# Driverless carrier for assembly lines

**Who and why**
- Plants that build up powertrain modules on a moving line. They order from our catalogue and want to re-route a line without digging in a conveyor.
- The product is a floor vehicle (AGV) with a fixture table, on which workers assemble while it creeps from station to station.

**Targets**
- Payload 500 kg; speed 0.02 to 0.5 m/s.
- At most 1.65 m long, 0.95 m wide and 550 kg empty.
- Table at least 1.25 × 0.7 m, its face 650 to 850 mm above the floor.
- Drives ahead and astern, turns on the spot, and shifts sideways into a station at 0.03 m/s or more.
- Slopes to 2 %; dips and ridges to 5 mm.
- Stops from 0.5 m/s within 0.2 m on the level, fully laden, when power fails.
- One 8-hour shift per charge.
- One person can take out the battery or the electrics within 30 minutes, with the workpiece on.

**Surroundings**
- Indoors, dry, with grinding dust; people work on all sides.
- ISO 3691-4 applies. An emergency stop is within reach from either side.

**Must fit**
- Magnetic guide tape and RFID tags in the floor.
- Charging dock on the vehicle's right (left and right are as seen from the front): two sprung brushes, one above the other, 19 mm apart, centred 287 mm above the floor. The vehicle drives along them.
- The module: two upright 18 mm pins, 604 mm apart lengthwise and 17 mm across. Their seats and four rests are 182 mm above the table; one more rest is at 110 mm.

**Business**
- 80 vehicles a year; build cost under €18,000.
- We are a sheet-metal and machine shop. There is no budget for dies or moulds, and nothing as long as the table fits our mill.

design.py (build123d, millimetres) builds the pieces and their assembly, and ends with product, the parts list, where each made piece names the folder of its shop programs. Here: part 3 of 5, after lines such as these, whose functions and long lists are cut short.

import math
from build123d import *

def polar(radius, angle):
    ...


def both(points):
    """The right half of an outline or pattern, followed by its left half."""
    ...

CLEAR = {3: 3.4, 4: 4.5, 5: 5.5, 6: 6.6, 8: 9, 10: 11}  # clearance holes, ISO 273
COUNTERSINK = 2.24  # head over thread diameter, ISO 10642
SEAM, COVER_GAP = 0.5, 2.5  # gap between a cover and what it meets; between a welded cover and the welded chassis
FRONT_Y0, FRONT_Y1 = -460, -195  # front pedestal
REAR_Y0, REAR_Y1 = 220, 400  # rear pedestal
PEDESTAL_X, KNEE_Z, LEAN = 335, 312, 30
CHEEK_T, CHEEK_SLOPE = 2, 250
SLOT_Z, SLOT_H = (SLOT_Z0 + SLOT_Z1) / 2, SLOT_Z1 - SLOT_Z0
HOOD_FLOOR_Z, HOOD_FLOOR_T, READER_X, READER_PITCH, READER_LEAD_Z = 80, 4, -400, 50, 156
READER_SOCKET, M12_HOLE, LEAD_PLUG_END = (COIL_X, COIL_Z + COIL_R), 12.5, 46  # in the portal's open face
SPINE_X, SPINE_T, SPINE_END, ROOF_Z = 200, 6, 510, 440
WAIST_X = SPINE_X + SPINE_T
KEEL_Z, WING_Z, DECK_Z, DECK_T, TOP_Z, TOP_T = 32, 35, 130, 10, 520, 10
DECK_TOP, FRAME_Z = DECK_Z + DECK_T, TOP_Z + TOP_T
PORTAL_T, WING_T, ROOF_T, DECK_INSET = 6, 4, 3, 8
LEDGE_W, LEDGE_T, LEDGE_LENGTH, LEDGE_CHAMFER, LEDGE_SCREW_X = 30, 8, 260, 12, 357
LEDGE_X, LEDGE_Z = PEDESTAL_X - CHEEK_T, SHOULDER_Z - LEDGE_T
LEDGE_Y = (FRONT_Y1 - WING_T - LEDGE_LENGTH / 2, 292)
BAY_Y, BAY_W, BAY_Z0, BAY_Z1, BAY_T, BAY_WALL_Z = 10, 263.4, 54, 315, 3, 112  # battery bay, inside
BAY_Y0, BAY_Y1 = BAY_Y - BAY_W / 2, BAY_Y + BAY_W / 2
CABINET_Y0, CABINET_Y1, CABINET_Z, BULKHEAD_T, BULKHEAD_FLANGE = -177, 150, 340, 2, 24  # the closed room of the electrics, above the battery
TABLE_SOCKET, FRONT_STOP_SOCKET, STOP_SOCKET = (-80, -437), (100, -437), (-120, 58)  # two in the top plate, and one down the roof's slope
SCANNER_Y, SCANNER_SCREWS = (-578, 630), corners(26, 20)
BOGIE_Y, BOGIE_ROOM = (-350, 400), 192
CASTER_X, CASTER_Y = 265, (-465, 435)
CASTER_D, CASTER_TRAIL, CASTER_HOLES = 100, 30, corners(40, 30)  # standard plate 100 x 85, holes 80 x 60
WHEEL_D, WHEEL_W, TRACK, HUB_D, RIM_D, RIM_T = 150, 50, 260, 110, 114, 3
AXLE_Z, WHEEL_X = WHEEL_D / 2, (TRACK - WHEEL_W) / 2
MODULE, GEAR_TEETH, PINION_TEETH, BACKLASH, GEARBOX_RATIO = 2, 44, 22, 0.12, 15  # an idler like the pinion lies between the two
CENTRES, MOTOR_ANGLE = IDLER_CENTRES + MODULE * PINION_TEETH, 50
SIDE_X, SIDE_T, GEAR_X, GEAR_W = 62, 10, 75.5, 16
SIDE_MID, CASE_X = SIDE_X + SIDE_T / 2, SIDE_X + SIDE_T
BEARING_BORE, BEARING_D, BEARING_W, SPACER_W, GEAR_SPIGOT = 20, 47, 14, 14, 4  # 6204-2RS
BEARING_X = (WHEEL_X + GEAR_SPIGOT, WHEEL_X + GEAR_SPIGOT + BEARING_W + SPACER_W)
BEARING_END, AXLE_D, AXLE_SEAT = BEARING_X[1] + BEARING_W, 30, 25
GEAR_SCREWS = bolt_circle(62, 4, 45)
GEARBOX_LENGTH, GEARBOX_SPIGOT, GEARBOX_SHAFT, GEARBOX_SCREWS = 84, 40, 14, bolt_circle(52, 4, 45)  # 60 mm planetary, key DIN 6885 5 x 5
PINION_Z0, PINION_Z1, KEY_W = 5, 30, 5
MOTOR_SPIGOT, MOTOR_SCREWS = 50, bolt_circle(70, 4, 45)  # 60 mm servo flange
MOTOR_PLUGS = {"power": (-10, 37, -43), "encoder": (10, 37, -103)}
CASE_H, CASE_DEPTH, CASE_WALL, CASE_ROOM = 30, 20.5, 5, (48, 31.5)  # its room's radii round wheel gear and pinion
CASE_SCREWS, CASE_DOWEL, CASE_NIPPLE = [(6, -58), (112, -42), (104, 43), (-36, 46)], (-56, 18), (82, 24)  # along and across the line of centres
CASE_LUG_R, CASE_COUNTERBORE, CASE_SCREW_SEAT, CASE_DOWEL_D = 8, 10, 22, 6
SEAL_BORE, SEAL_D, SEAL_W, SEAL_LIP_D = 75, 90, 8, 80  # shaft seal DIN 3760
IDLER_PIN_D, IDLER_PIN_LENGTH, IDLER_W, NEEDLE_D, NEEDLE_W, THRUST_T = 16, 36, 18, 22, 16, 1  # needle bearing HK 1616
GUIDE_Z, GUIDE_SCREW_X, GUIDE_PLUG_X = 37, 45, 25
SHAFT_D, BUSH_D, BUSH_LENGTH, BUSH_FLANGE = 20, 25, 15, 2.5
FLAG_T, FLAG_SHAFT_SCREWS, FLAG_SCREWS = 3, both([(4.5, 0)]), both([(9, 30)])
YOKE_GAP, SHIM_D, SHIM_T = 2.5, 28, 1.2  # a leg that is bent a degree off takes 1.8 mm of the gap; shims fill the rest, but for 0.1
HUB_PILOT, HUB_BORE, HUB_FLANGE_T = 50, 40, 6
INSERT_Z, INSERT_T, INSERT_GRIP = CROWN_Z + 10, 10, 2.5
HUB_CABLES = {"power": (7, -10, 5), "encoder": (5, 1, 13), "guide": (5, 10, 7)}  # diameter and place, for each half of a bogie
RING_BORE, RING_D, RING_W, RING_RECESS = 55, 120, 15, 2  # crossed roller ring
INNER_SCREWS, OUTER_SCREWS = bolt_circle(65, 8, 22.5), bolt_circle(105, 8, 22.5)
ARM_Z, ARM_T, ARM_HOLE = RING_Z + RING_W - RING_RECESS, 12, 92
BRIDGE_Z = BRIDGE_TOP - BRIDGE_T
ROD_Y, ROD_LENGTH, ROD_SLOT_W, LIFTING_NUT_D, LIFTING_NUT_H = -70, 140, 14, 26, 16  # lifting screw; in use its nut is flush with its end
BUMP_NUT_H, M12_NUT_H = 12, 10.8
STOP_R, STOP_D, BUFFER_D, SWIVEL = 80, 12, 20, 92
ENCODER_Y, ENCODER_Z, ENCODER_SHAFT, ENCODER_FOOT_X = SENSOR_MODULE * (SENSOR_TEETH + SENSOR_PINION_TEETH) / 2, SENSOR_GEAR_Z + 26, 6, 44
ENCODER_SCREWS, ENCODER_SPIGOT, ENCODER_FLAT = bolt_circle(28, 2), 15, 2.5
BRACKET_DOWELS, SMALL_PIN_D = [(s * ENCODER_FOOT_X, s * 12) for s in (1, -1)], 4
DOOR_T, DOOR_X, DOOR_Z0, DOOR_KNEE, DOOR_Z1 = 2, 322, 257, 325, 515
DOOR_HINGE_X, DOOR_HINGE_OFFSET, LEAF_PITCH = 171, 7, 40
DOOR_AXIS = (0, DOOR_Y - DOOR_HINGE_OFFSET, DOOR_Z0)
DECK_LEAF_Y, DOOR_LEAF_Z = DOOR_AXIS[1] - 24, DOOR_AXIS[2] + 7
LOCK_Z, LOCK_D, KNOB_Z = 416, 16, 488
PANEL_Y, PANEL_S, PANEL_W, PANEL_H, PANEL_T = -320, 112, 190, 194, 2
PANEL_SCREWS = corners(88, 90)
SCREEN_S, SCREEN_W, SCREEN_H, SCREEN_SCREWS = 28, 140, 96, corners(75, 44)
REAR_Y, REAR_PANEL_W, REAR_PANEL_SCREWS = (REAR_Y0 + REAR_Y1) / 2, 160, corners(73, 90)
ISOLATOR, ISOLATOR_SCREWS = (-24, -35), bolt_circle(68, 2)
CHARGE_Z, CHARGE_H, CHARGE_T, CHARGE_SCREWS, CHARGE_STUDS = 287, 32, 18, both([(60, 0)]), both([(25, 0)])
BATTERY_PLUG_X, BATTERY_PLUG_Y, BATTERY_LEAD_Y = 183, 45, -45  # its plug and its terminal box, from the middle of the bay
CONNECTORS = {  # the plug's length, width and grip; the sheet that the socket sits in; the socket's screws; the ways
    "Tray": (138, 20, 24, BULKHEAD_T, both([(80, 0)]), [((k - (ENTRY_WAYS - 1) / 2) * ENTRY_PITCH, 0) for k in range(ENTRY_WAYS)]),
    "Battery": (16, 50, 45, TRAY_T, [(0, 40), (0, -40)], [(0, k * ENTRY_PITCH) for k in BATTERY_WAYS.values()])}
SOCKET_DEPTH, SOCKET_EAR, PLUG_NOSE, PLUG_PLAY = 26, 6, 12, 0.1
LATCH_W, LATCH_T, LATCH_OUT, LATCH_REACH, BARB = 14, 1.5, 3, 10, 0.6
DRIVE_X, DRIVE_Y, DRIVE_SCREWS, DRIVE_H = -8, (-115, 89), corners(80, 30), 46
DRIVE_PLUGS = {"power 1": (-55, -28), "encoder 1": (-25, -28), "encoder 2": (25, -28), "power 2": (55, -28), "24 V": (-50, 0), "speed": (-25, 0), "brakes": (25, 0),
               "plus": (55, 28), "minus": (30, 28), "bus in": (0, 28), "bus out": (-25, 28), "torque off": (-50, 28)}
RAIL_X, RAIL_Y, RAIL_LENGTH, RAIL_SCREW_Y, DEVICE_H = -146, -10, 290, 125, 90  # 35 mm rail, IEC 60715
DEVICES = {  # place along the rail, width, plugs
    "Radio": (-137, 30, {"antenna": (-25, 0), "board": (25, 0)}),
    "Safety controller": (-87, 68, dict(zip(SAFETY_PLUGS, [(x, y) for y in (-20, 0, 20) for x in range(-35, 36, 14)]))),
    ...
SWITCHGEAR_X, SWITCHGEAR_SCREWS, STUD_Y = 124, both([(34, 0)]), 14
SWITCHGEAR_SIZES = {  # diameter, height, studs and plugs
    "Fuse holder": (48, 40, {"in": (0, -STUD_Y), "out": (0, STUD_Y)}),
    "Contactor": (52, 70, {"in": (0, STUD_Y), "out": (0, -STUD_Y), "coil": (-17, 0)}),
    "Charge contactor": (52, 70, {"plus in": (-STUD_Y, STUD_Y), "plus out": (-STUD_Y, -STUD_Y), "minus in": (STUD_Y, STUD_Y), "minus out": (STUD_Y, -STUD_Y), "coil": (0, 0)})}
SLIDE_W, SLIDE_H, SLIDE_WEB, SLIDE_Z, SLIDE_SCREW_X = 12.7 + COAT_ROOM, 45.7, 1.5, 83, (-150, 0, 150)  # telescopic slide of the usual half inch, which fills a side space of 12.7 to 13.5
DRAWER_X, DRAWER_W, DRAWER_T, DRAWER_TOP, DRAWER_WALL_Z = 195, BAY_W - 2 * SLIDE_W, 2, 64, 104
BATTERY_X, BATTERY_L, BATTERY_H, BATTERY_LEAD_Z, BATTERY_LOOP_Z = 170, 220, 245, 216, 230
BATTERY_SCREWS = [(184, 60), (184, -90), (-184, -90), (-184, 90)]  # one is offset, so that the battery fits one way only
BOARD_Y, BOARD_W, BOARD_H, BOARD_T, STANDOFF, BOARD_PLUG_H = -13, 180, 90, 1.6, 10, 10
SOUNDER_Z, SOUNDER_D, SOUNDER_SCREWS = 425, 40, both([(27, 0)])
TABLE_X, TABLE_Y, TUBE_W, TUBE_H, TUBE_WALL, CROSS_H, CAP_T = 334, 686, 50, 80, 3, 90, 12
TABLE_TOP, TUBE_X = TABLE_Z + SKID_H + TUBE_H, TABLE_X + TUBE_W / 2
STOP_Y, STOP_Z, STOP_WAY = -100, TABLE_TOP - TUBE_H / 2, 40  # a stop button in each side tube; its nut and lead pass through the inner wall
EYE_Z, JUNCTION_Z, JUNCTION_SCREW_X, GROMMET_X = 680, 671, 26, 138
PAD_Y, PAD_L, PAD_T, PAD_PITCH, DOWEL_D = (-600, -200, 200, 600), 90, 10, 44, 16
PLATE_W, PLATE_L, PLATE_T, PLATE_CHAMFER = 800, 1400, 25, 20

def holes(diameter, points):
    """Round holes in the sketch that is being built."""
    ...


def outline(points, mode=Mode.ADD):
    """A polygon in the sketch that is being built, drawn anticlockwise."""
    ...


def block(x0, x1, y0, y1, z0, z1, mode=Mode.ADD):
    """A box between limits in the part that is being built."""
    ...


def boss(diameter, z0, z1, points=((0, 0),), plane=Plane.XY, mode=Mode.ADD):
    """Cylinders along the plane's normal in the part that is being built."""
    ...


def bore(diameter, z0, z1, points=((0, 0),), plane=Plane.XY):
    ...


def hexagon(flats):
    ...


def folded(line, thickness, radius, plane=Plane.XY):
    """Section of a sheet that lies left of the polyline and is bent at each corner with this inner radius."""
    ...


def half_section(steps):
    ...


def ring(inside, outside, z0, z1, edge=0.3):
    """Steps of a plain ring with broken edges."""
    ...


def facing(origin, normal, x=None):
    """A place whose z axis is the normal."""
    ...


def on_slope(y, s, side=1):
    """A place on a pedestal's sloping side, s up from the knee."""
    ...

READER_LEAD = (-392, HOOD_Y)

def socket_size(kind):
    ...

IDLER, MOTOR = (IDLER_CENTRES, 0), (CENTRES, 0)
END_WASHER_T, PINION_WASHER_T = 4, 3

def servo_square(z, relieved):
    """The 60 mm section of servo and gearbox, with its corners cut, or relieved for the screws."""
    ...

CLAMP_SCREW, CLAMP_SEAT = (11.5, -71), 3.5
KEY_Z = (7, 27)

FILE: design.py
def make_gearbox_input():
    """The sun gear and its slit hub, which clamps the motor's shaft."""
    with BuildPart() as hub:
        boss(36, 6 - GEARBOX_LENGTH, -46.1)
        boss(12, -46.1, -26.1)
        bore(GEARBOX_SHAFT, 6 - GEARBOX_LENGTH, 32 - GEARBOX_LENGTH)
        block(0, 18, -0.5, 0.5, 6 - GEARBOX_LENGTH, 32 - GEARBOX_LENGTH, Mode.SUBTRACT)
        bore(7.5, -18, -CLAMP_SEAT, [CLAMP_SCREW], Plane.XZ)
        bore(CLEAR[4], -CLAMP_SEAT, 0, [CLAMP_SCREW], Plane.XZ)
        bore(4, 0, 18, [CLAMP_SCREW], Plane.XZ)
    return hub.part


def make_key():
    with BuildPart() as key:
        block(GEARBOX_SHAFT / 2 - 3, GEARBOX_SHAFT / 2 + 2, -KEY_W / 2, KEY_W / 2, *KEY_Z)
    return key.part


def make_motor_case():
    """Flange, stator, brake and encoder cap, with a plug for power and brake and one for the encoder."""
    with BuildPart() as case:
        boss(MOTOR_SPIGOT - 0.03, 0, 3)
        extrude(servo_square(0, False), amount=-8)
        extrude(servo_square(-8, True), amount=-64)
        boss(57, -74, -72)
        extrude(servo_square(-74, True), amount=-30)
        revolve(half_section([(0, -128), (56, -128, 3), (56, -104), (0, -104)]), Axis.Z)
        for x, y, z in MOTOR_PLUGS.values():
            block(x - 7, x + 7, 22, y + 6, z - 20, z)
        bore(CLEAR[5], -8, 0, MOTOR_SCREWS)
        bore(GEARBOX_SHAFT + 0.1, -120, 3)
        bore(28.1, -66, -14)
    return case.part


def make_motor_rotor():
    with BuildPart() as rotor:
        boss(GEARBOX_SHAFT, -119, 30)
        boss(28, -65.9, -14.1)
    return rotor.part


def make_slewing_inner_ring():
    with BuildPart() as race:
        revolve(half_section([(RING_BORE, 0, 0.5), (83, 0), (83, 4.5), (89, 7.5), (83, 10.5), (83, RING_W), (RING_BORE, RING_W, 0.5)]), Axis.Z)
        bore(5, 0, RING_W, INNER_SCREWS)
    return race.part


def make_slewing_outer_ring():
    with BuildPart() as race:
        revolve(half_section([(83.2, 0), (RING_D, 0, 0.5), (RING_D, RING_W, 0.5), (83.2, RING_W), (83.2, 10.5), (89.2, 7.5), (83.2, 4.5)]), Axis.Z)
        bore(5, 0, RING_W, OUTER_SCREWS)
    return race.part


def make_bush():
    """Its flange stands on z = 0."""
    z0 = BUSH_FLANGE - BUSH_LENGTH
    with BuildPart() as bush:
        revolve(half_section([(SHAFT_D, z0, 0.5), (BUSH_D + 0.04, z0, 0.5), (BUSH_D + 0.04, 0), (30, 0), (30, BUSH_FLANGE), (SHAFT_D, BUSH_FLANGE, 1)]), Axis.Z)
    return bush.part


def make_needle_bearing():
    """Cup and needles are drawn in one"""
    with BuildPart() as bearing:
        revolve(half_section(ring(IDLER_PIN_D + 0.03, NEEDLE_D + 0.03, 0, NEEDLE_W)), Axis.Z)
    return bearing.part


def make_shaft_seal():
    """Its lip faces the wheel, so that it keeps dirt out and lets surplus grease by, and is drawn a little into the boss that it presses on."""
    outside = SEAL_D + 0.3
    with BuildPart() as seal:
        revolve(half_section([(outside, 0, 0.5), (outside, SEAL_W), (SEAL_BORE + 1, SEAL_W), (SEAL_BORE + 1, 3.5), (SEAL_BORE - 0.4, 2), (SEAL_BORE + 2, 1), (SEAL_BORE + 5, 1), (SEAL_BORE + 5, 6), (outside - 4, 6), (outside - 4, 0)]), Axis.Z)
    return seal.part


def make_grease_nipple():
    with BuildPart() as nipple:
        revolve(half_section([(0, -5), (6, -5, 0.5), (6, 0), (4.6, 0), (4.6, 6), (6.5, 7.5), (4.5, 10), (0, 10)]), Axis.Z)
        extrude(hexagon(7), amount=3)
    return nipple.part


def make_slide_member(runner):
    """Its z points away from the bay's wall. The middle member and the balls are drawn in one with the channel"""
    half, web = SLIDE_H / 2, SLIDE_WEB
    inner = [(12, SLIDE_W), (12, 8), (13.5, 6.5), (12, 5), (12, 4), (10.5, 4), (10.5, SLIDE_W - web)]
    outer = [(half, 0), (half, 10.5), (12.1, 10.5), (12.1, 8.05), (13.65, 6.5), (12.1, 4.95), (12.1, web)]
    with BuildPart() as member:
        with BuildSketch(Plane.YZ):
            outline(both(inner if runner else outer))
        extrude(amount=DRAWER_X, both=True)
        bore(CLEAR[4], 0, SLIDE_W, [(x, 0) for x in SLIDE_SCREW_X])
    return member.part


def make_buffer():
    with BuildPart() as buffer:
        boss(BUFFER_D, 0, 10)
        boss(10, -ARM_T, 0)
    return buffer.part


def make_cable_insert():
    """Grips the bogie's six cables, so that they twist above the hub and not at their plugs."""
    with BuildPart() as insert:
        with BuildSketch():
            Circle((HUB_BORE + INSERT_GRIP) / 2)
            for d, x, y in HUB_CABLES.values():
                holes(d, [(x, y), (-x, -y)])
        extrude(amount=INSERT_T)
    return insert.part


def make_caster_plate():
    """Top plate, upper raceway and kingpin with its nut; the origin is on the floor."""
    with BuildPart() as plate:
        with BuildSketch(Plane.XY.offset(DECK_Z)):
            RectangleRounded(100, 85, 8)
            holes(CLEAR[8], CASTER_HOLES)
        extrude(amount=-6)
        boss(72, 118, DECK_Z - 6)
        boss(14, 108, 118)
        extrude(Pos(0, 0, 103) * hexagon(21), amount=5.9)
    return plate.part


def make_caster_fork():
    """Lower raceway with its grease nipple, legs, and axle bolt with castle nut."""
    z = CASTER_D / 2
    with BuildPart() as fork:
        boss(74, 109, 117.9)
        bore(14.1, 109, 118)
        boss(6, 30, 44, [(0, 113.5)], Plane.XZ)
        for x in (19, -24):
            with BuildSketch(Plane.YZ.offset(x)):
                outline([(-27, 110), (-22, 90), (CASTER_TRAIL - 14, z - 8), (CASTER_TRAIL + 16, z), (CASTER_TRAIL + 6, 95), (27, 110)])
                with Locations((CASTER_TRAIL, z)):
                    Circle(16)
            extrude(amount=5)
        boss(12, -32, 33, [(CASTER_TRAIL, z)], Plane.YZ)
        for x in (24, -31):
            extrude(Plane.YZ.offset(x) * Pos(CASTER_TRAIL, z) * hexagon(18), amount=7)
    return fork.part


def make_caster_wheel():
    half = [(12.1, 18.9), (32, 18.9), (32, 10), (70, 10), (74, 17.5), (CASTER_D, 17.5, 3)]
    with BuildPart() as wheel:
        revolve(half_section([*[(d, -z, *c) for d, z, *c in half], *half[::-1]]), Axis.Z)
    return wheel.part


# ================================================================ Bought: sensors and electrics

def make_guide_sensor():
    with BuildPart() as sensor:
        block(-80, 80, -15, 15, 0, 20)
        chamfer(sensor.edges().filter_by(Axis.X), 1.5)
        bore(CLEAR[4], 0, 20, both([(GUIDE_SCREW_X, 0)]))
        boss(10, -12, 0, [(-GUIDE_PLUG_X, 0)])
    return sensor.part


def make_encoder_case():
    with BuildPart() as case:
        revolve(half_section([(0, -2), (ENCODER_SPIGOT, -2), (ENCODER_SPIGOT, 0), (36, 0), (36, 36, 2), (0, 36)]), Axis.Z)
        boss(10, 15, 24, [(0, 26)], Plane.YZ)
        bore(ENCODER_SHAFT + 0.1, -2, 20)
        bore(12.1, 8, 12)
        bore(3, 0, 6, ENCODER_SCREWS)
    return case.part


def make_encoder_shaft():
    with BuildPart() as shaft:
        boss(ENCODER_SHAFT - 0.02, -22, 19)
        block(ENCODER_FLAT, ENCODER_SHAFT, -ENCODER_SHAFT, ENCODER_SHAFT, -22, -6, Mode.SUBTRACT)
        boss(12, 8.1, 11.9)
    return shaft.part


def make_scanner():
    """Its beam sweeps at the middle of the slot"""
    beam = SLOT_Z - DECK_TOP
    with BuildPart() as scanner:
        with BuildSketch():
            RectangleRounded(80, 78, 14)
        extrude(amount=beam - 15)
        revolve(half_section([(0, beam - 15), (58, beam - 15), (70, beam + 20), (76, beam + 20), (76, beam + 35, 3), (0, beam + 35)]), Axis.Z)
        boss(14, 38, 52, [(0, 15)], Plane.YZ)
        bore(5, 0, 10, SCANNER_SCREWS)
    return scanner.part


def make_tag_reader():
    """Hangs under the hood's floor, with its lead moulded on"""
    with BuildPart() as reader:
        with BuildSketch():
            RectangleRounded(40, 66, 4)
            holes(CLEAR[4], [(0, s * READER_PITCH / 2) for s in (1, -1)])
        extrude(amount=-31)
        boss(12, 0, 12, [(READER_LEAD[0] - READER_X, 0)])
    return reader.part


def make_antenna():
    with BuildPart() as antenna:
        with BuildSketch(Plane.XZ):
            with BuildLine():
                Polyline((0, 48), (0, -12), (6, -12), (6, 0), (31, 0), (31, 6), (29, 8), (29, 19))
                RadiusArc((29, 19), (0, 48), -29)
            make_face()
        revolve(axis=Axis.Z)
    return antenna.part


def make_battery():
    """Feet at both ends, and on the right a terminal box whose three leads leave downward"""
    with BuildPart() as battery:
        block(-BATTERY_X, BATTERY_X, -BATTERY_L / 2, BATTERY_L / 2, 0, BATTERY_H)
        fillet(battery.edges().filter_by(Axis.X), 6)
        block(-DRAWER_X, DRAWER_X, -102, 102, 0, 4)
        bore(CLEAR[6], 0, 4, BATTERY_SCREWS)
        block(BATTERY_X, BATTERY_X + 24, BATTERY_LEAD_Y - 25, BATTERY_LEAD_Y + 25, BATTERY_LEAD_Z, BATTERY_H - 5)
        for s in (1, -1):  # handles
            block(s * BATTERY_X, s * (BATTERY_X + 26), -55, 55, 120, 132)
            block(s * BATTERY_X, s * (BATTERY_X + 19), -47, 47, 120, 132, Mode.SUBTRACT)
    return battery.part


def make_socket(kind):
    """Flush with the sheet on the plug's side, which is z = 0, so that the tray slides past; its contacts aren't drawn"""
    length, width, _, sheet, screws, ways = CONNECTORS[kind]
    (outer_l, outer_w), (ear_x, ear_y), latch = socket_size(kind), screws[0], width / 2 + LATCH_OUT + PLUG_PLAY
    with BuildPart() as socket:
        with BuildSketch():
            RectangleRounded(outer_l, outer_w, 3)
        extrude(amount=3 - SOCKET_DEPTH)
        with BuildSketch(Plane.XY.offset(-sheet)):
            RectangleRounded(max(outer_l + 4, 2 * ear_x + 12), max(outer_w + 4, 2 * ear_y + 12), 4)
        extrude(amount=-SOCKET_EAR)
        boss(12, -SOCKET_DEPTH, 3 - SOCKET_DEPTH, ways)
        bore(4, -sheet - SOCKET_EAR, -sheet, screws)
        extrude(plug_nose(kind, PLUG_PLAY), amount=-PLUG_NOSE - PLUG_PLAY, mode=Mode.SUBTRACT)
        for y, top in ((latch, 0), (latch + 1, 4 + PLUG_PLAY - LATCH_REACH)):  # the latches' ways, and the steps that they catch behind
            block(-LATCH_W / 2 - PLUG_PLAY, LATCH_W / 2 + PLUG_PLAY, -y, y, -LATCH_REACH - 0.5, top, Mode.SUBTRACT)
    return socket.part


def plug_nose(kind, play=0):
    """One cut corner keys it."""
    length, width, *_ = CONNECTORS[kind]
    with BuildSketch() as section:
        Rectangle(length - 4 + 2 * play, width - 4 + 2 * play)
        chamfer(section.vertices().sort_by_distance((length, width, 0))[0], 1)
    return section.sketch


def make_plug(kind):
    """Thumb and finger squeeze its two latches, and pull it"""
    length, width, grip, _, _, ways = CONNECTORS[kind]
    side, out = width / 2, width / 2 + LATCH_OUT
    latch = [(side, grip - 3), (out, grip - 3), (out, 4 - LATCH_REACH), (out + PLUG_PLAY + BARB, 4 - LATCH_REACH), (out - 0.5, -LATCH_REACH),
             (out - LATCH_T, -LATCH_REACH), (out - LATCH_T, grip - 8), (side, grip - 8)]
    with BuildPart() as plug:
        with BuildSketch():
            RectangleRounded(length, width, 2)
        extrude(amount=grip - 3)
        boss(12, grip - 3, grip, ways)
        extrude(plug_nose(kind), amount=-PLUG_NOSE)
        with BuildSketch(Plane.YZ):
            for s in (1, -1):
                outline([(s * y, z) for y, z in latch])
        extrude(amount=LATCH_W / 2, both=True)
    return plug.part


def make_servo_drive():
    with BuildPart() as drive:
        block(-87, 87, -45, 45, 0, 5)
        block(-72, 72, -45, 45, 5, DRIVE_H - 10)
        boss(14, DRIVE_H - 10, DRIVE_H, DRIVE_PLUGS.values())
        bore(CLEAR[4], 0, 5, DRIVE_SCREWS)
    return drive.part


def make_din_rail():
    with BuildPart() as rail:
        with BuildSketch(Plane.XZ):
            outline(both([(13.5, 0), (13.5, 6.5), (17.5, 6.5), (17.5, 7.5), (12.5, 7.5), (12.5, 1)]))
        extrude(amount=RAIL_LENGTH / 2, both=True)
        bore(CLEAR[4], 0, 1, [(0, s * RAIL_SCREW_Y) for s in (1, -1)])
    return rail.part


def make_rail_device(name):
    """A housing that clips to the rail, with its plugs on top"""
    _, width, plugs = DEVICES[name]
    with BuildPart() as device:
        with BuildSketch(Plane.XZ):
            outline(both([(17.5, 7.5), (17.5, 6.5), (15, 6.5), (15, 4), (45, 4), (45, DEVICE_H - 14), (41, DEVICE_H - 8)]))
        extrude(amount=width / 2, both=True)
        boss(12, DEVICE_H - 8, DEVICE_H, plugs.values())
    return device.part


def make_switchgear(name):
    """A contactor or a fuse holder: a foot, a body and its studs"""
    diameter, height, studs = SWITCHGEAR_SIZES[name]
    with BuildPart() as body:
        with BuildSketch():
            SlotOverall(82, 22)
            holes(CLEAR[4], SWITCHGEAR_SCREWS)
        extrude(amount=5)
        boss(diameter, 0, height - 10)
        boss(12, height - 10, height, studs.values())
    return body.part


def make_isolator():
    with BuildPart() as switch:
        with BuildSketch():
            RectangleRounded(80, 60, 8)
            holes(CLEAR[4], ISOLATOR_SCREWS)
        extrude(amount=4)
        boss(48, -24, 0)
        boss(12, -32, -24, both([(13, 0)]))
        boss(40, 4, 14)
        block(-6, 6, -24, 24, 14, 30)
    return switch.part


BUTTON_DEPTH = 32


def make_button(head):
    """A 22 mm panel device with this head (steps), and its contacts behind; the head moves, but is drawn in one with the body"""
    with BuildPart() as button:
        revolve(half_section([(0, -BUTTON_DEPTH), (18, -BUTTON_DEPTH), (18, -14), (22, -14), (22, 0), *head]), Axis.Z)
    return button.part


def make_start_button():
    return make_button([(30, 0), (30, 9, 1.5), (24, 9), (24, 13, 1), (0, 13)])


def make_stop_button():
    return make_button([(30, 0), (30, 12), (22, 12), (22, 20), (44, 22), (44, 30), (36, 35), (20, 38), (0, 39)])


def make_selector():
    with BuildPart() as selector:
        add(make_button([(30, 0), (30, 10, 1.5), (0, 10)]))
        block(-3.5, 3.5, -13, 13, 10, 24)
    return selector.part


def make_charge_socket():
    """With its cap on"""
    return make_button([(38, 0), (38, 4), (34, 4), (34, 18, 2), (0, 18)])


def make_table_socket():
    with BuildPart() as socket:
        boss(12, -TOP_T - 12, 14)
        extrude(hexagon(17), amount=4)
    return socket.part


def make_lead_plug():
    """Its knurled nut runs on a socket's thread, and is drawn in one with the body"""
    with BuildPart() as plug:
        revolve(half_section([(12, 6), (15, 6, 0.5), (15, 20, 0.5), (13, 20), (13, 36), (7, LEAD_PLUG_END), (0, LEAD_PLUG_END), (0, 14), (12, 14)]), Axis.Z)
    return plug.part


def make_panel_fuse():
    """With its cap on"""
    return make_button([(28, 0), (28, 4), (22, 4), (22, 14, 1.5), (0, 14)])


def make_sounder():
    with BuildPart() as sounder:
        with BuildSketch():
            SlotOverall(66, 12)
            holes(CLEAR[4], SOUNDER_SCREWS)
        extrude(amount=2)
        revolve(half_section([(0, 0), (SOUNDER_D, 0), (SOUNDER_D, 16, 3), (12, 16), (12, 12), (0, 12)]), Axis.Z)
    return sounder.part


def make_screen_case():
    with BuildPart() as case:
        with BuildSketch():
            RectangleRounded(SCREEN_W + 22, SCREEN_H + 16, 5)
        extrude(amount=7)
        block(-SCREEN_W / 2, SCREEN_W / 2, -SCREEN_H / 2, SCREEN_H / 2, -24, 0)
        block(-62, 62, -30, 42, 5, 7, Mode.SUBTRACT)
        bore(3, 0, 5.5, SCREEN_SCREWS)
    return case.part


def make_screen_glass():
    with BuildPart() as glass:
        block(-62, 62, -30, 42, 5, 6.5)
    return glass.part


def make_side_buffer():
    """The charging plate's like on the left, without poles"""
    with BuildPart() as body:
        block((REAR_Y0 - REAR_Y1) / 2, (REAR_Y1 - REAR_Y0) / 2, -CHARGE_H / 2, CHARGE_H / 2, 0, CHARGE_T)
        chamfer(body.edges().group_by(Axis.Z)[-1], 1)
        bore(CLEAR[5], 0, CHARGE_T, CHARGE_SCREWS)
        bore(10, 10, CHARGE_T, CHARGE_SCREWS)
    return body.part


POLE_Y0, POLE_Y1, POLE_Z = 6, 13, CHARGE_T - 4


def make_charge_contact():
    """A bar, and a tongue to its stud"""
    with BuildPart() as contact:
        block(-75, 75, POLE_Y0, POLE_Y1, POLE_Z - 5, POLE_Z + 1)
        chamfer(contact.edges().group_by(Axis.Z)[-1].filter_by(Axis.Y), 1)
        block(CHARGE_STUDS[0][0] - 6, CHARGE_STUDS[0][0] + 6, -4, POLE_Y0, POLE_Z - 5, POLE_Z - 1)
        boss(6, -16, POLE_Z - 5, CHARGE_STUDS[:1])
    return contact.part


def make_charge_block():
    """The black block on the right of the rear pedestal; nothing on that flank stands in the way of the dock's brushes, which run in along its two grooves."""
    with BuildPart() as body:
        add(make_side_buffer())
        boss(14, -8, 0, CHARGE_STUDS)
        for s in (1, -1):
            block(REAR_Y0 - REAR_Y1, REAR_Y1 - REAR_Y0, s * POLE_Y0, s * POLE_Y1, POLE_Z, CHARGE_T, Mode.SUBTRACT)
        with PolarLocations(0, 2):
            add(make_charge_contact(), mode=Mode.SUBTRACT)
    return body.part


def make_junction():
    with BuildPart() as box:
        block(-36, 36, -13, 13, 0, 20)
        fillet(box.edges().filter_by(Axis.X).group_by(Axis.Z)[-1], 6)
        boss(12, -48, 48, [(0, 13)], Plane.YZ)
        boss(9, -56, 56, [(0, 13)], Plane.YZ)
        boss(8, 20, 23, both([(8, 0)]))
        bore(CLEAR[4], 0, 20, both([(JUNCTION_SCREW_X, 0)]))
    return box.part


def make_load_probe():
    """The load bends its rod, a close-wound spring that is drawn solid"""
    with BuildPart() as probe:
        boss(12, -PLATE_T - 6, 0)
        extrude(hexagon(17), amount=6)
        boss(8, 6, 182)
    return probe.part


def make_strap():
    """Drags on the floor against static charge"""
    with BuildPart() as strap:
        extrude(folded([(20, -DECK_Z), (17, -70), (17, 0), (-10, 0)], 3, 3, Plane.YZ), amount=12, both=True)
        block(-12, 12, 0, 30, -DECK_Z - 1, -DECK_Z, Mode.SUBTRACT)
        bore(CLEAR[6], -3, 0)
    return strap.part


# ================================================================ Bought: door fittings

def make_deck_leaf():
    """The fixed half of a hinge; the origin is on its axis."""
    with BuildPart() as leaf:
        block(-30, 30, -36, -7, -DOOR_HINGE_OFFSET, -1)
        for s in (1, -1):
            block(s * 15, s * 30, -7, 0, -DOOR_HINGE_OFFSET, -1)
            boss(13, s * 15, s * 30, plane=Plane.YZ)
        bore(5.1, -30, 30, plane=Plane.YZ)
        with Locations(*[(s * LEAF_PITCH / 2, DECK_LEAF_Y - DOOR_AXIS[1], -1) for s in (1, -1)]):
            CounterSinkHole(CLEAR[4] / 2, 4 * COUNTERSINK / 2, counter_sink_angle=90)
    return leaf.part


DOOR_LEAF_T = 3


def make_door_leaf():
    """The moving half, cranked under the door's edge and slotted for its studs."""
    y0 = DOOR_HINGE_OFFSET + DOOR_T
    with BuildPart() as leaf:
        boss(12, -14.9, 14.9, plane=Plane.YZ)
        boss(5, -30, 30, plane=Plane.YZ)
        block(-14.9, 14.9, 0, y0, -5.5, -2.5)
        block(-30, 30, y0, y0 + DOOR_LEAF_T, -5.5, 13)
        with BuildSketch(Plane.XZ.offset(-y0)):
            with Locations(*both([(LEAF_PITCH / 2, DOOR_LEAF_Z - DOOR_AXIS[2] + 5)])):
                SlotCenterToCenter(10, 6, rotation=90)
        extrude(amount=-DOOR_LEAF_T, mode=Mode.SUBTRACT)
    return leaf.part


CAM_Z = -DOOR_T - PORTAL_T - SEAM  # the cam turns in behind the portal, clear of the paint


def make_lock_housing():
    with BuildPart() as housing:
        revolve(half_section([(10.1, CAM_Z + 0.1), (LOCK_D, CAM_Z + 0.1), (LOCK_D, 0), (22, 0), (22, 4, 1.5), (13.1, 4), (13.1, 1), (10.1, 1)]), Axis.Z)
    return housing.part


def make_lock_barrel():
    with BuildPart() as barrel:
        boss(13, 1.1, 4)
        boss(10, CAM_Z, 1.1)
        block(-3.5, 3.5, -3.5, 3.5, CAM_Z - 2, CAM_Z)
        block(-0.8, 0.8, -4, 4, 1.5, 4, Mode.SUBTRACT)
        bore(4, CAM_Z - 2, CAM_Z + 6)
    return barrel.part


def make_lock_cam():
    with BuildPart() as cam:
        with BuildSketch(Plane.XY.offset(CAM_Z)):
            SlotCenterPoint((0, 14), (0, 28), 16)
            Rectangle(7, 7, mode=Mode.SUBTRACT)
        extrude(amount=-2)
    return cam.part


def make_knob():
    with BuildPart() as knob:
        revolve(half_section([(5, 0), (16, 0), (14, 10), (30, 15), (30, 21, 2), (0, 21), (0, 10), (5, 10)]), Axis.Z)
    return knob.part


# ================================================================ Parts list

ORANGE, BLACK, ZINC = "#f4700c paint", "blackened steel", "zinc steel"
S235 = "mild steel S235"


def made(names, material, finish):
    return {name: {"folder": name.lower().replace(" ", "_"), "material": material, "finish": finish} for name in names.split(", ")}


def bought(name, finish, material, grams, threads=()):
    return {"bought": name, "finish": finish, "material": material, "grams": grams, **({"threads": list(threads)} if threads else {})}


def threads(d, pitch, z0, z1, points=((0, 0),), male=False):
    return [{"male": male, "d": d, "pitch": pitch, "from": [x, y, z0], "to": [x, y, z1]} for x, y in points]


SERVO = "servo motor 48 V 400 W, 1.27 Nm, 3000 rpm, 60 mm flange, with 24 V spring brake of 0.6 Nm and encoder"
GEARBOX = f"planetary gearbox {GEARBOX_RATIO}:1, 60 mm, 40 Nm, with clamping hub"
SLEWING_RING = "crossed roller slewing bearing 55 x 120 x 15, sealed, 8 x M5 in each ring"
CASTER = "swivel caster, polyurethane wheel 100 mm, 300 kg"
ENCODER = "single-turn absolute safety encoder 36 mm, 24 V, CANopen Safety, shaft with a flat"
SCREEN = "touch panel 5 inch, 24 V 4 W, RS-485"
CHARGER = "charging contact plate, two sunk nickel-plated poles, 60 A"
SLIDE = "telescopic slide 12.7 x 45.7, 400 mm full extension, 50 kg a pair, locks in, with a stop and a release lever"
HINGE = "friction hinge 60 mm, 5 Nm, cranked"
LOCK = "cam lock 16 mm, quarter turn, with detents"
BUTTON_THREAD = threads(22, 1, 0, -14, male=True)
SOCKET_THREADS = {kind: threads(4, 0.7, -sheet, -sheet - SOCKET_EAR, screws) for kind, (_, _, _, sheet, screws, _) in CONNECTORS.items()}
PIECES = {
    **made("Spine, Front deck, Rear deck, Portal, Front wing, Rear wing, Arm wing, Top plate, Roof, Bridge, Front bulkhead, Bulkhead, Battery tray, Ledge, Panel cheek, Plain cheek, Charge cheek", S235, ORANGE),
    **made("Nose wall, Nose side, Nose deck, Nose band, Hood, Hood end, Hood floor, Hood band, Box wall, Left box wall, Box band, Left box band, Box deck, Tail wall, Tail side, Tail deck, Tail band", S235, ORANGE),
    **made("Door, Filter frame, Control panel, Switch panel, Cheek cover, Battery drawer, Battery cover, Rear cover, Lid", S235, ORANGE),
    **made("Girder, Beam rim, Beam top, Beam web, Side tube, Table rail, Rail bush, Front tube, Cross tube, End cap, Table pad, Middle pad", S235, ORANGE),
    **made("Nose skirt, Box skirt, Left box skirt, Tail skirt", "rubber NBR", "#34322f rubber"),
    **made("Filter mat", "felt", "black felt"),
    **made("Push arm", S235, "black paint"),
    **made("Antenna plate", S235, "white paint"),
    **made("Fixture plate", "aluminium 6061-T6", "aluminium"),
    **made("Small foot, Large foot, Clip column, Vee column, Rest column, Pin column, Stub column, Square column, Post collar, Rest leg, Wide rest, Narrow rest", S235, BLACK),
    **made("Locating pin, Wheel gear, Idler, Pinion", "case-hardening steel 16MnCr5", "steel"),
    **made("Clip tip, Vee tip, Fork tip", "acetal (POM)", "#1fc47c plastic"),
    **made("Side plate, End plate, Crown plate, Swing arm, Arm cheek, Pivot tube, Spring plate, Encoder bracket, End washer, Pinion washer, Shaft flag", S235, ZINC),
    **made("Axle, Cross shaft, Rocker shaft, Swivel hub", "steel C45", BLACK),
    **made("Inner spacer, Outer spacer, Spring seat", "free-cutting steel 11SMnPb30", ZINC),
    **made("Wheel hub, Gear case", "aluminium 6061-T6", "aluminium"),
    **made("Drive tray", "aluminium 5052-H32", "aluminium"),
    **made("Sensor gear", "acetal (POM)", "white plastic"),
    **made("Sensor pinion", "brass C360", "brass"),
    **made("Spring", "spring steel", "blue paint"),
    **made("Controller board", "FR4", "green plastic"),
    "Motor case": bought(SERVO, "black paint", "aluminium", 1450),
    "Motor rotor": bought(SERVO, "steel", "steel", 350),
    "Gearbox housing": bought(GEARBOX, "dark grey paint", "steel", 620, threads(5, 0.8, 0, -10, GEARBOX_SCREWS) + threads(5, 0.8, -GEARBOX_LENGTH, 12 - GEARBOX_LENGTH, MOTOR_SCREWS)),
    "Gearbox output": bought(GEARBOX, "steel", "steel", 400, threads(5, 0.8, PINION_Z1 - 0.5, PINION_Z1 - 13.5)),
    "Gearbox input": bought(GEARBOX, "steel", "steel", 170, [{"male": False, "d": 4, "pitch": 0.7, "from": [CLAMP_SCREW[0], -0.5, CLAMP_SCREW[1]], "to": [CLAMP_SCREW[0], -12, CLAMP_SCREW[1]]}]),
    "Key": bought("parallel key DIN 6885 5 x 5 x 20", "steel", "steel", 4),
    "Tyre": bought("polyurethane tyre 150 x 50 on a steel band, bore 110, 400 kg", "#c8401e rubber", "polyurethane", 650),
    "Bearing inner ring": {"bought": "BEARING 6204"},
    "Bearing outer ring": {"bought": "BEARING 6204"},
    "Slewing inner ring": bought(SLEWING_RING, "steel", "steel", 350, threads(5, 0.8, 0, RING_W, INNER_SCREWS)),
    "Slewing outer ring": bought(SLEWING_RING, "steel", "steel", 650, threads(5, 0.8, RING_W, 0, OUTER_SCREWS)),
    "Cable insert": bought("slit sealing insert 40 mm for six cables", "black rubber", "rubber", 13),
    "Bush": bought("flanged sintered bronze bush 20 x 25 x 15, flange 30 x 2.5", "bronze", "sintered bronze", 22),
    "Needle bearing": bought("drawn cup needle bearing HK 1616, 16 x 22 x 16", "steel", "bearing steel", 16),
    "Thrust washer": bought("thrust washer AS 1629, 16 x 29 x 1", "steel", "spring steel", 3.5),
    "Idler pin": bought("hardened and ground dowel ISO 8734 16 x 36", "steel", "bearing steel", 56),
    "Shaft seal": bought("shaft seal DIN 3760 75 x 90 x 8", "black rubber", "rubber NBR", 28),
    "Grease nipple": bought("grease nipple DIN 71412 M6", ZINC, "steel", 2.5, threads(6, 1, 0, -5, male=True)),
    "Spring pin": bought("spring pin ISO 8752 4 x 12", BLACK, "spring steel", 0.7),
    "Slide channel": bought(SLIDE, ZINC, "steel", 430),
    "Slide runner": bought(SLIDE, ZINC, "steel", 160),
    "Buffer": bought("stop pin 20 x 10 with a polyurethane jacket and an M10 stud", "black rubber", "steel", 20, threads(10, 1.5, 0, -ARM_T, male=True)),
    "Caster plate": bought(CASTER, ZINC, "steel", 650),
    "Caster fork": bought(CASTER, ZINC, "steel", 700),
    "Caster wheel": bought(CASTER, "#c8401e rubber", "polyurethane on cast iron", 950),
    "Low cap screw M8x16": bought("low head socket cap screw DIN 7984 M8x16", BLACK, "steel", 10, threads(8, 1.25, 0, -16, male=True)),
    "Guide sensor": bought("magnetic guide sensor 160 mm, 24 V 1 W, CANopen", "black plastic", "aluminium", 180),
    "Encoder case": bought(ENCODER, "aluminium", "aluminium", 90, threads(3, 0.5, 0, 6, ENCODER_SCREWS)),
    "Encoder shaft": bought(ENCODER, "steel", "stainless steel", 12),
    "Scanner": bought("safety laser scanner 270 degrees, 24 V 6 W", "#1b1b18 plastic", "aluminium", 700, threads(5, 0.8, 0, 10, SCANNER_SCREWS)),
    "Tag reader": bought("RFID tag reader, 24 V 2 W, CANopen, with a coiled lead", "black plastic", "PBT", 130),
    "Antenna": bought("WLAN dome antenna", "white plastic", "ASA", 90, threads(12, 1, 0, -12, male=True)),
    "Battery": bought("lithium iron phosphate battery 48 V 60 Ah with protection board, one port for load and charge, thermistors and a charge gauge on CAN", "#26303a paint", "steel", 33000),
    "Servo drive": bought("dual servo drive 48 V 2 x 30 A, CANopen, safe torque off, separate 24 V inputs for logic and for brakes, encoder outputs", "black paint", "aluminium", 650),
    "DIN rail": bought("mounting rail 35 x 7.5 IEC 60715", ZINC, "steel", 75),
    "Safety controller": bought("safety controller 24 V 3 W, two channels, with speed monitor, CANopen Safety and DIN rail clip", "yellow plastic", "PC", 420),
    "Brake relay": bought("safety relay, two force-guided make contacts in series, 24 V 6 A, with a feedback contact, coil 24 V 1 W, with DIN rail clip", "yellow plastic", "PA6", 130),
    "Radio": bought("WLAN to CAN gateway 24 V 3 W, with DIN rail clip", "grey plastic", "PC", 200),
    "Converter": bought("DC/DC converter 48 V to 24 V 120 W, fused, with DIN rail clip", "aluminium", "aluminium", 420),
    "Terminal block": bought("distribution terminal block 80 A, with DIN rail clip", "blue plastic", "PA6", 210),
    "Distributor": bought("24 V distributor with five 2 A fuses, with DIN rail clip", "grey plastic", "PA6", 130),
    "Fuse terminal": bought("fuse terminal with 6 A 80 V fuse, with DIN rail clip", "grey plastic", "PA6", 60),
    "Precharge unit": bought("precharge relay 48 V with 22 ohm 50 W resistor and 3 A fuse, coil 24 V 1 W, with DIN rail clip", "grey plastic", "PA6", 160),
    "Contactor": bought("DC contactor 48 V 100 A with mirror contact, coil 24 V 4 W", "black plastic", "PBT", 380),
    "Charge contactor": bought("two-pole DC contactor 48 V 50 A, coil 24 V 4 W", "black plastic", "PBT", 400),
    "Fuse holder": bought("fuse holder with 50 A 80 V fuse", "#7a1410 plastic", "PBT", 120),
    "Isolator": bought("battery isolator switch 48 V 100 A", "red plastic", "PA6", 190),
    "Start button": bought("push button 22 mm, green, lit 24 V, two make contacts", "#22d43c plastic", "PC", 35, BUTTON_THREAD),
    "Release button": bought("push button 22 mm, blue, two make contacts", "blue plastic", "PC", 35, BUTTON_THREAD),
    "Charge socket": bought("charging socket 22 mm, two shrouded poles, 48 V 30 A, with a two-channel pilot contact that the plug opens, and a cap", "black plastic", "PA6", 45, BUTTON_THREAD),
    "Panel fuse": bought("panel fuse holder 22 mm with 25 A 80 V fuse", "black plastic", "PBT", 35, BUTTON_THREAD),
    "Tray socket": bought("modular panel socket, nine bays for power (100 A), signal and coaxial contacts, coded", "grey plastic", "PC", 150, SOCKET_THREADS["Tray"]),
    "Tray plug": bought("modular plug, nine bays for power (100 A), signal and coaxial contacts, coded, with two latches", "grey plastic", "PC", 120),
    "Battery socket": bought("battery panel socket, two poles 48 V 100 A and data contacts", "blue plastic", "PC", 60, SOCKET_THREADS["Battery"]),
    "Battery plug": bought("battery plug, two shrouded poles 48 V 100 A and data contacts, with two latches", "blue plastic", "PC", 70),
    "Lead socket": bought("bulkhead socket M12, five poles, 24 V", "chrome", "brass", 25, threads(12, 1, 0, -TOP_T - 12, male=True) + threads(12, 1, 4, 14, male=True)),
    "Lead plug": bought("cable plug M12, five poles, 24 V", "black plastic", "TPU", 14, threads(12, 1, 6, 14)),
    "Table socket": bought("bulkhead socket M12, four poles, 24 V", "chrome", "brass", 25, threads(12, 1, 0, -TOP_T - 12, male=True)),
    "Selector": bought("selector switch 22 mm, hand or auto", "black plastic", "PC", 40, BUTTON_THREAD),
    "Stop button": bought("emergency stop button 22 mm, two break contacts", "#d8142c plastic", "PC", 60, BUTTON_THREAD),
    "Sounder": bought("buzzer with a flange, 24 V 0.5 W", "black plastic", "ABS", 20),
    "Button nut": bought("ring nut M22 x 1", "black plastic", "PA6", 3, threads(22, 1, 0, 5)),
    "Screen case": bought(SCREEN, "#8c8a88 plastic", "ABS", 260, threads(3, 0.5, 0, 5.5, SCREEN_SCREWS)),
    "Screen glass": bought(SCREEN, "#120e0c plastic", "glass", 40),
    "Charge block": bought(CHARGER, "black plastic", "PA6", 95),
    "Charge contact": bought(CHARGER, "steel", "copper", 60),
    "Side buffer": bought("buffer block 180 x 32 x 18", "black plastic", "polyurethane", 110),
    "Rest button": bought("rest button 18 x 20 with an M8 stud", BLACK, "steel", 44, threads(8, 1.25, 0, -12, male=True)),
    "Junction": bought("sensor junction box M8, 24 V", "black plastic", "PBT", 70),
    "Load probe": bought("limit switch with a spring rod, M12 x 1, 24 V", "dark grey paint", "stainless steel", 90, threads(12, 1, 0, -PLATE_T - 6, male=True)),
    "Strap": bought("antistatic drag strap", "black rubber", "conductive rubber", 15),
    "Deck leaf": bought(HINGE, "#e8e8e8 paint", "zinc", 80),
    "Door leaf": bought(HINGE, "#e8e8e8 paint", "zinc", 55),
    "Lock housing": bought(LOCK, "chrome", "zinc", 16, threads(LOCK_D, 1, 0, CAM_Z + 0.1, male=True)),
    "Lock barrel": bought(LOCK, "chrome", "zinc", 9, threads(4, 0.7, CAM_Z - 2, CAM_Z + 6)),
    "Lock nut": bought("lock nut M16 x 1, flat", "chrome", "brass", 5, threads(LOCK_D, 1, 0, 3)),
    "Lock cam": bought("straight cam 28 mm for a 7 mm square", ZINC, "steel", 9),

    "Knob": bought("mushroom knob 30 mm, M5", "#9c1410 plastic", "bakelite", 14, threads(5, 0.8, 0, 10)),
    "Eye bolt": bought("eye bolt DIN 580 M10", ZINC, "steel", 105, threads(10, 1.5, 0, -17, male=True)),
    "Grommet": bought("push-in cable grommet for a 10 mm hole", "black rubber", "rubber", 1),
    "Split grommet": bought("split cable grommet for a 20 mm hole", "black rubber", "rubber", 2),
    "Hole plug": bought("push-in blanking plug for a 20 mm hole", "black rubber", "rubber", 1),
    "Tube plug": bought("square tube plug 50 x 50", "black plastic", "LDPE", 14),
    "Flange nut": bought("flange nut ISO 4161 M5", ZINC, "steel", 2, threads(5, 0.8, 0, 5)),
    "Wide washer": bought("wide washer ISO 7093 M6", ZINC, "steel", 3),
    "Wide washer M4": bought("wide washer ISO 7093 M4", ZINC, "steel", 0.8),
    "Wide washer M5": bought("heavy washer DIN 7349 M5", ZINC, "steel", 2.4),
    "Lifting rod": {"bought": f"ROD M12x{ROD_LENGTH}"},
    "Weld nut M4": bought("weld nut DIN 929 M4", "steel", "steel", 1.5, threads(4, 0.7, -0.6, 3.5)),
    "Weld nut M5": bought("weld nut DIN 929 M5", "steel", "steel", 2, threads(5, 0.8, -0.6, 4)),
    "Weld nut M6": bought("weld nut DIN 929 M6", "steel", "steel", 3, threads(6, 1, -0.6, 5)),
    "Clinch nut": {"bought": "CLINCH M4"},
    "Rivet nut M4": {**bought("blind rivet nut M4, flush head", ZINC, "steel", 1.2, threads(4, 0.7, 4, 10)), "set": True},
    "Rivet nut M8": {**bought("blind rivet nut M8, flush head", ZINC, "steel", 5, threads(8, 1.25, 5, 15)), "set": True},
    "Lock nut M4": {"bought": "ISO10511 M4"},
    "Lock nut M6": {"bought": "ISO7040 M6"},
    "Weld stud": bought("weld stud ISO 13918 M4 x 8", "copper", "steel", 0.8, threads(4, 0.7, 1, 8, male=True)),
    "Washer M6": {"bought": "ISO7089 M6"},
    "Flange nut M4": bought("serrated flange nut DIN 6923 M4", ZINC, "steel", 1.2, threads(4, 0.7, 0, 4.5)),
    "Nut M8": {"bought": "ISO4032 M8"},
    "Nut M12": {"bought": "ISO4032 M12"},
    "Bump nut": bought("flange nut DIN 6923 M12", ZINC, "steel", 20, threads(12, 1.75, 0, BUMP_NUT_H)),
    "Shim": bought(f"shim ring DIN 988 {SHAFT_D} x {SHIM_D} x {SHIM_T}, from a set of 0.1 to 2", "steel", "spring steel", 2.8),
    "Lifting nut": bought("nylon-insert flange lock nut DIN 6926 M12", ZINC, "steel", 24, threads(12, 1.75, 0, LIFTING_NUT_H)),
    "Antenna nut": {"bought": "ISO4035 M12x1"},
    "Stop pin": {"bought": f"ISO2338 {STOP_D}x24"},
    "Dowel": {"bought": f"ISO2338 {DOWEL_D}x30"},
    "Case dowel": {"bought": f"ISO2338 {CASE_DOWEL_D}x18"},
    "Bracket dowel": {"bought": f"ISO2338 {SMALL_PIN_D}x12"},
    "Standoff": {"bought": f"STANDOFF M3x{STANDOFF}"},
}
PIECES["Swing arm"]["threads"] = threads(12, 1.75, 0, ARM_T, [(0, ROD_Y)])
STANDARDS = {"Cap": "ISO4762", "Button": "ISO7380", "Countersunk": "ISO10642", "Set": "ISO4026", "Hex": "ISO4017"}


# ================================================================ Layout, in the order of assembly

PLACES, BODIES, SCREWS = {}, {"frame": []}, {}
ORDER, JOINS, JOINTS, STOPS, COUPLES, DRIVES, SPRINGS, WHEELS = [], [], [], [], [], [], [], []
UP, DOWN, RIGHT, LEFT, AFT, FORE = (0, 0, 1), (0, 0, -1), (1, 0, 0), (-1, 0, 0), (0, 1, 0), (0, -1, 0)
HERE, FLIP = Location(), Rot(180, 0, 0)


def point(place, *local):
    return [round(v, 4) + 0 for v in (place * Pos(*(local or (0, 0, 0)))).position]


def heading(place, way):
    return [round(b - a, 4) + 0 for a, b in zip(point(place), point(place, *way))]


def put(piece, place, body="frame"):
    """Enters one more copy of a piece, and gives its name."""
    PLACES.setdefault(piece, []).append(place)
    name = f"{piece}-{len(PLACES[piece])}"
    BODIES.setdefault(body, []).append(name)
    return name


def fit(steps, piece, places, way=UP, travel=80, body="frame"):
    """Copies of a piece go to their places, coming from a direction in their own axes."""
    by_way = {}
    names = [put(piece, place, body) for place in places]
    for name, place in zip(names, places):
        by_way.setdefault(tuple(heading(place, way)), []).append(name)
    steps += [{"put": some, "from": list(w), "travel": travel} for w, some in by_way.items()]
    return names


def fit_unit(steps, parts, place, way=UP, travel=80):
    """The parts of one bought unit, (piece, body) or (piece, body, own place), go in together."""
    names = [put(piece, place * (own[0] if own else HERE), body) for piece, body, *own in parts]
    steps.append({"put": names, "from": heading(place, way), "travel": travel})
    return names


def round_corners(steps, *moves):
    """The last step's way goes on by these straight moves."""
    step = steps[-1]
    travel = step.pop("travel")
    step["path"] = [[v * travel for v in step.pop("from")], *map(list, moves)]


def fit_group(steps, name, group, way, travel):
    steps += [{"group": name, "steps": group}, {"put": ["@" + name], "from": list(way), "travel": travel}]


def screw(steps, kind, d, length, places, body="frame", travel=0, bright=False):
    """Every screw without a locking nut goes in with thread locker, which isn't listed as a join"""
    name = f"{kind} screw M{d}x{length}"
    SCREWS[name] = (STANDARDS[kind], d, length)
    PIECES[name] = {"bought": f"{STANDARDS[kind]} M{d}x{length}", "finish": BLACK if kind == "Cap" and not bright else ZINC}
    return fit(steps, name, places, UP, travel or length + 2, body)


def spots(place, points, z=0, under=False):
    return [place * Pos(x, y, z) * (FLIP if under else HERE) for x, y in points]


def join(kind, one, others):
    JOINS.extend([one, other, kind] for other in others)


def hinge(name, on, moves, at, axis, **more):
    JOINTS.append({"name": name, "type": "hinge", "on": on, "moves": moves, "at": list(at), "axis": list(axis), **more})


def lengthwise(x):
    """The place of a plate that stands along the vehicle, from x to the right."""
    return facing((x, 0, 0), RIGHT, AFT)


def crosswise(y, thickness, side=1):
    """The place of a plate that stands across the vehicle, from y aft; side -1 turns it to the left."""
    return facing((0, y + thickness, 0), FORE, RIGHT) if side > 0 else facing((0, y, 0), AFT, LEFT)


def mirrored(place):
    """The same place on the other side of the vehicle, for a round piece."""
    (x, y, z), (u, v, w) = point(place), heading(place, UP)
    return facing((-x, y, z), (-u, v, w))


BOGIES = {"front": Pos(0, BOGIE_Y[0], 0), "rear": Pos(0, BOGIE_Y[1], 0) * Rot(0, 0, 180)}
SIDES = (1, -1)
BULKHEADS = {"front": Pos(0, CABINET_Y0, 0), "rear": Pos(0, CABINET_Y1, 0) * Rot(0, 0, 180)}
SOUNDER_AT = facing((0, CABINET_Y0 - BULKHEAD_T, SOUNDER_Z), FORE, RIGHT)
ROOF = Pos(0, REAR_Y1, TOP_Z) * Rot(math.degrees(math.atan2(ROOF_Z - TOP_Z, SPINE_END - REAR_Y1)), 0, 0)
STOP_SOCKET_AT, READER_SOCKET_AT = ROOF * Pos(*STOP_SOCKET, ROOF_T), facing((READER_SOCKET[0], FRONT_Y0, READER_SOCKET[1]), FORE)
FRONT_STOP_AT = Pos(*FRONT_STOP_SOCKET, FRAME_Z)
STOP_BUTTONS = [half * facing((TUBE_X + TUBE_W / 2, STOP_Y, STOP_Z), RIGHT) for half in (HERE, Rot(0, 0, 180))]  # right, left
SLIDES = [facing((0, y, SLIDE_Z), way, RIGHT) for y, way in ((BAY_Y0, AFT), (BAY_Y1, FORE))]
SLIDE_SCREWS = [(x, 0) for x in SLIDE_SCREW_X]
FLANKS = [facing((s * PEDESTAL_X, REAR_Y, CHARGE_Z), (s, 0, 0), (0, s, 0)) for s in SIDES]


def weld_chassis():
    """MIG fillet welds throughout; the cheeks are stitched."""
    right, = fit(ORDER, "Spine", [lengthwise(SPINE_X)])
    group = []
    ties = fit(group, "Battery tray", [HERE])
    join("weld", ties[0], fit(group, "Weld nut M4", [p for slide in SLIDES for p in spots(slide, SLIDE_SCREWS, -BAY_T, under=True)], UP, 20))
    fit_group(ORDER, "battery tray", group, LEFT, 80)
    ties += fit(ORDER, "Bridge", [b * Pos(0, 0, BRIDGE_Z) for b in BOGIES.values()], UP, 250)
    group = []
    ties += fit(group, "Front bulkhead", [BULKHEADS["front"]])
    join("weld", ties[-1], fit(group, "Weld nut M4", spots(SOUNDER_AT, SOUNDER_SCREWS, -BULKHEAD_T, under=True), UP, 20))
    fit_group(ORDER, "front bulkhead", group, UP, 250)
    ties += fit(ORDER, "Bulkhead", [BULKHEADS["rear"]], UP, 250)
    left, = fit(ORDER, "Spine", [lengthwise(-WAIST_X)], DOWN)
    front_deck, = fit(ORDER, "Front deck", [Pos(0, 0, DECK_Z)], DOWN, 120)
    rear_deck, = fit(ORDER, "Rear deck", [Pos(0, 0, DECK_Z)], DOWN, 120)
    portal, = fit(ORDER, "Portal", [crosswise(FRONT_Y0, PORTAL_T)], UP, 200)
    front_wings = fit(ORDER, "Front wing", [crosswise(FRONT_Y1 - WING_T, WING_T, s) for s in SIDES], RIGHT, 200)
    arm_wings = fit(ORDER, "Arm wing", [crosswise(REAR_Y0, WING_T, s) for s in SIDES], RIGHT, 200)
    rear_wings = fit(ORDER, "Rear wing", [crosswise(REAR_Y1 - WING_T, WING_T, s) for s in SIDES], RIGHT, 200)
    top, = fit(ORDER, "Top plate", [Pos(0, 0, TOP_Z)])
    roof, = fit(ORDER, "Roof", [ROOF])
    ledges = fit(ORDER, "Ledge", [Pos(s * (LEDGE_X + LEDGE_W / 2), y, LEDGE_Z) * Rot(0, 0, 90 - 90 * s) for y in LEDGE_Y for s in SIDES], RIGHT)
    cheeks = []
    group = []
    cheeks += fit(group, "Panel cheek", [HERE])
    join("weld", cheeks[-1], fit(group, "Weld nut M4", spots(on_slope(PANEL_Y, PANEL_S), PANEL_SCREWS, -CHEEK_T, under=True), UP, 20))
    fit_group(ORDER, cheeks[-1], group, RIGHT, 200)
    cheeks += fit(ORDER, "Plain cheek", [HERE], LEFT, 200)
    for s, flank in zip(SIDES, FLANKS):
        group = []
        cheeks += fit(group, "Charge cheek", [Pos(0, REAR_Y, 0) * Rot(0, 0, 90 - 90 * s) * Pos(0, -REAR_Y, 0)])
        join("weld", cheeks[-1], fit(group, "Weld nut M4", spots(on_slope(REAR_Y, PANEL_S, s), REAR_PANEL_SCREWS, -CHEEK_T, under=True), UP, 20))
        join("weld", cheeks[-1], fit(group, "Weld nut M5", spots(flank, CHARGE_SCREWS, -CHEEK_T, under=True), UP, 20))
        fit_group(ORDER, cheeks[-1], group, (s, 0, 0), 200)
    join("weld", portal, [front_deck, top])
    for k, spine in enumerate((right, left)):
        join("weld", spine, [*ties, front_deck, rear_deck, portal, front_wings[k], arm_wings[k], rear_wings[k], top, roof])
        join("weld", front_deck, [front_wings[k]])
        join("weld", rear_deck, [arm_wings[k], rear_wings[k]])
        for front, rear in ((ledges[k], ledges[k + 2]), (cheeks[k], cheeks[k + 2])):
            join("weld", front, [portal, front_wings[k]])
            join("weld", rear, [arm_wings[k], rear_wings[k]])


def fit_casters():
    for end, y in zip(BOGIES, CASTER_Y):
        for side, x in (("right", CASTER_X), ("left", -CASTER_X)):
            name, place = f"{end} {side} caster", Pos(x, y, 0)
            axle = Pos(0, CASTER_TRAIL, CASTER_D / 2) * Rot(0, 90, 0)
            *_, wheel = fit_unit(ORDER, [("Caster plate", "frame"), ("Caster fork", name), ("Caster wheel", name + " wheel", axle)], place, DOWN, 140)
            fit(ORDER, "Low cap screw M8x16", spots(place, CASTER_HOLES, DECK_Z - 6, under=True), UP, 140)  # the fork's grease nipple swings under their heads
            hinge(name, "frame", name, (x, y, DECK_Z), UP)
            hinge(name + " wheel", name, name + " wheel", point(place * axle), RIGHT)
            WHEELS.append([name + " wheel", wheel])


def fit_wheel_drive(steps, half, name, bogie):
    """Gearmotor, gears, case and wheel on one side of a bogie; the case goes on with liquid gasket, and is filled with grease."""
    wheel, idler, pinion, rotor = (f"{name} {what}" for what in ("wheel", "idler", "pinion", "rotor"))
    toward_motor = (0, *polar(1, MOTOR_ANGLE))
    on_axle = lambda x: half * facing((x, 0, AXLE_Z), RIGHT, toward_motor)
    face, seat = on_axle(SIDE_X) * Pos(*MOTOR), on_axle(CASE_X)
    flange = face * Pos(0, 0, -GEARBOX_LENGTH)

    group = []
    _, output, sun = fit_unit(group, [("Gearbox housing", bogie), ("Gearbox output", pinion), ("Gearbox input", rotor)], face)
    motor = fit_unit(group, [("Motor case", bogie), ("Motor rotor", rotor)], flange, DOWN, 40)
    screw(group, "Cap", 5, 16, spots(flange, MOTOR_SCREWS, -8, under=True), bogie)
    screw(group, "Cap", 4, 12, [face * facing((CLAMP_SCREW[0], CLAMP_SEAT, CLAMP_SCREW[1]), AFT)], rotor, 45)
    fit(group, "Key", [face], RIGHT, 10, pinion)
    join("clamp", sun, [motor[1]])
    fit_group(steps, name + " gearmotor", group, heading(half, LEFT), 260)
    screw(steps, "Button", 5, 16, spots(face, GEARBOX_SCREWS, SIDE_T), bogie)
    small, = fit(steps, "Pinion", [face], UP, 60, pinion)
    fit(steps, "Pinion washer", [face * Pos(0, 0, PINION_Z1)], body=pinion)
    screw(steps, "Button", 5, 12, [face * Pos(0, 0, PINION_Z1 + PINION_WASHER_T)], pinion)

    group, middle = [], seat * Pos(*IDLER, CASE_DEPTH / 2)
    between, = fit(group, "Idler", [middle * Pos(0, 0, -IDLER_W / 2) * Rot(0, 0, 180 / PINION_TEETH)], body=idler)
    join("press", between, fit(group, "Needle bearing", [middle * Pos(0, 0, -NEEDLE_W / 2)], body=idler))
    fit(steps, "Thrust washer", spots(seat, [IDLER]), body=bogie)
    fit_group(steps, idler, group, heading(half, RIGHT), 100)
    fit(steps, "Thrust washer", spots(seat, [IDLER], CASE_DEPTH - THRUST_T), body=bogie)

    group = []
    case, = fit(group, "Gear case", [seat], body=bogie)
    join("press", case, fit(group, "Shaft seal", [seat * Pos(0, 0, CASE_H) * FLIP], DOWN, body=bogie))
    fit(group, "Grease nipple", spots(seat, [CASE_NIPPLE], CASE_H), UP, 10, bogie)
    large, = fit(group, "Wheel gear", [on_axle(GEAR_X)], DOWN, body=wheel)
    fit_group(steps, name + " gear case", group, heading(half, RIGHT), 100)
    screw(steps, "Cap", 5, 30, spots(seat, CASE_SCREWS, CASE_SCREW_SEAT), bogie)

    group, bearing = [], [("Bearing inner ring", bogie), ("Bearing outer ring", wheel)]
    hub, = fit(group, "Wheel hub", [on_axle(WHEEL_X)], body=wheel)
    tyre, = fit(group, "Tyre", [on_axle(WHEEL_X)], DOWN, body=wheel)
    outer = fit_unit(group, bearing, on_axle(BEARING_X[1]), DOWN)
    fit(group, "Outer spacer", [on_axle(BEARING_X[0] + BEARING_W)], DOWN, body=wheel)
    fit(group, "Inner spacer", [on_axle(BEARING_X[0] + BEARING_W)], DOWN, body=bogie)
    inner = fit_unit(group, bearing, on_axle(BEARING_X[0]), DOWN)
    fit_group(steps, wheel, group, heading(half, RIGHT), 100)
    screw(steps, "Cap", 6, 60, spots(on_axle(WHEEL_X), GEAR_SCREWS, WHEEL_W), wheel)
    fit(steps, "End washer", [on_axle(BEARING_END)], body=bogie)
    screw(steps, "Cap", 8, 20, [on_axle(BEARING_END + END_WASHER_T)], bogie)
    join("glue", hub, [tyre])
    join("press", hub, [inner[1], outer[1]])

    for body, place in ((wheel, on_axle(TRACK / 2)), (idler, middle), (pinion, face), (rotor, flange)):
        hinge(body, bogie, body, point(place), RIGHT)
    COUPLES.append({"follows": idler, "drive": wheel, "ratio": -GEAR_TEETH / PINION_TEETH, "between": [between, large]})
    COUPLES.append({"follows": pinion, "drive": idler, "ratio": -1, "between": [small, between]})
    COUPLES.append({"follows": rotor, "drive": pinion, "ratio": GEARBOX_RATIO, "between": [sun, output], "unit": True})
    # Motor and gearing can give these torques. The servo drive limits its current to 30 Nm at the wheel and the brake gives 20 Nm,
    # where a tyre under 840 N slips at 38 Nm on a dry floor (0.6); it rolls under the brake down to a friction of 0.35.
    DRIVES.append({"joint": wheel, "by": motor, "rated": 34, "peak": 70, "speed": 600, "brake": True})
    WHEELS.append([wheel, tyre])


def fit_shaft(steps, piece, place, half, body):
    """A shaft gets its flag, is pushed through its bushes, and the flag is screwed down; the far end floats in its hole."""
    group, end = [], place * Pos(0, 0, half)
    shaft, = fit(group, piece, [place], body=body)
    fit(group, "Shaft flag", [end], body=body)
    screw(group, "Cap", 5, 10, spots(end, FLAG_SHAFT_SCREWS, FLAG_T), body)
    fit_group(steps, shaft, group, heading(place, UP), 2 * half + 10)
    screw(steps, "Cap", 5, 10, spots(end, FLAG_SCREWS, FLAG_T), body)
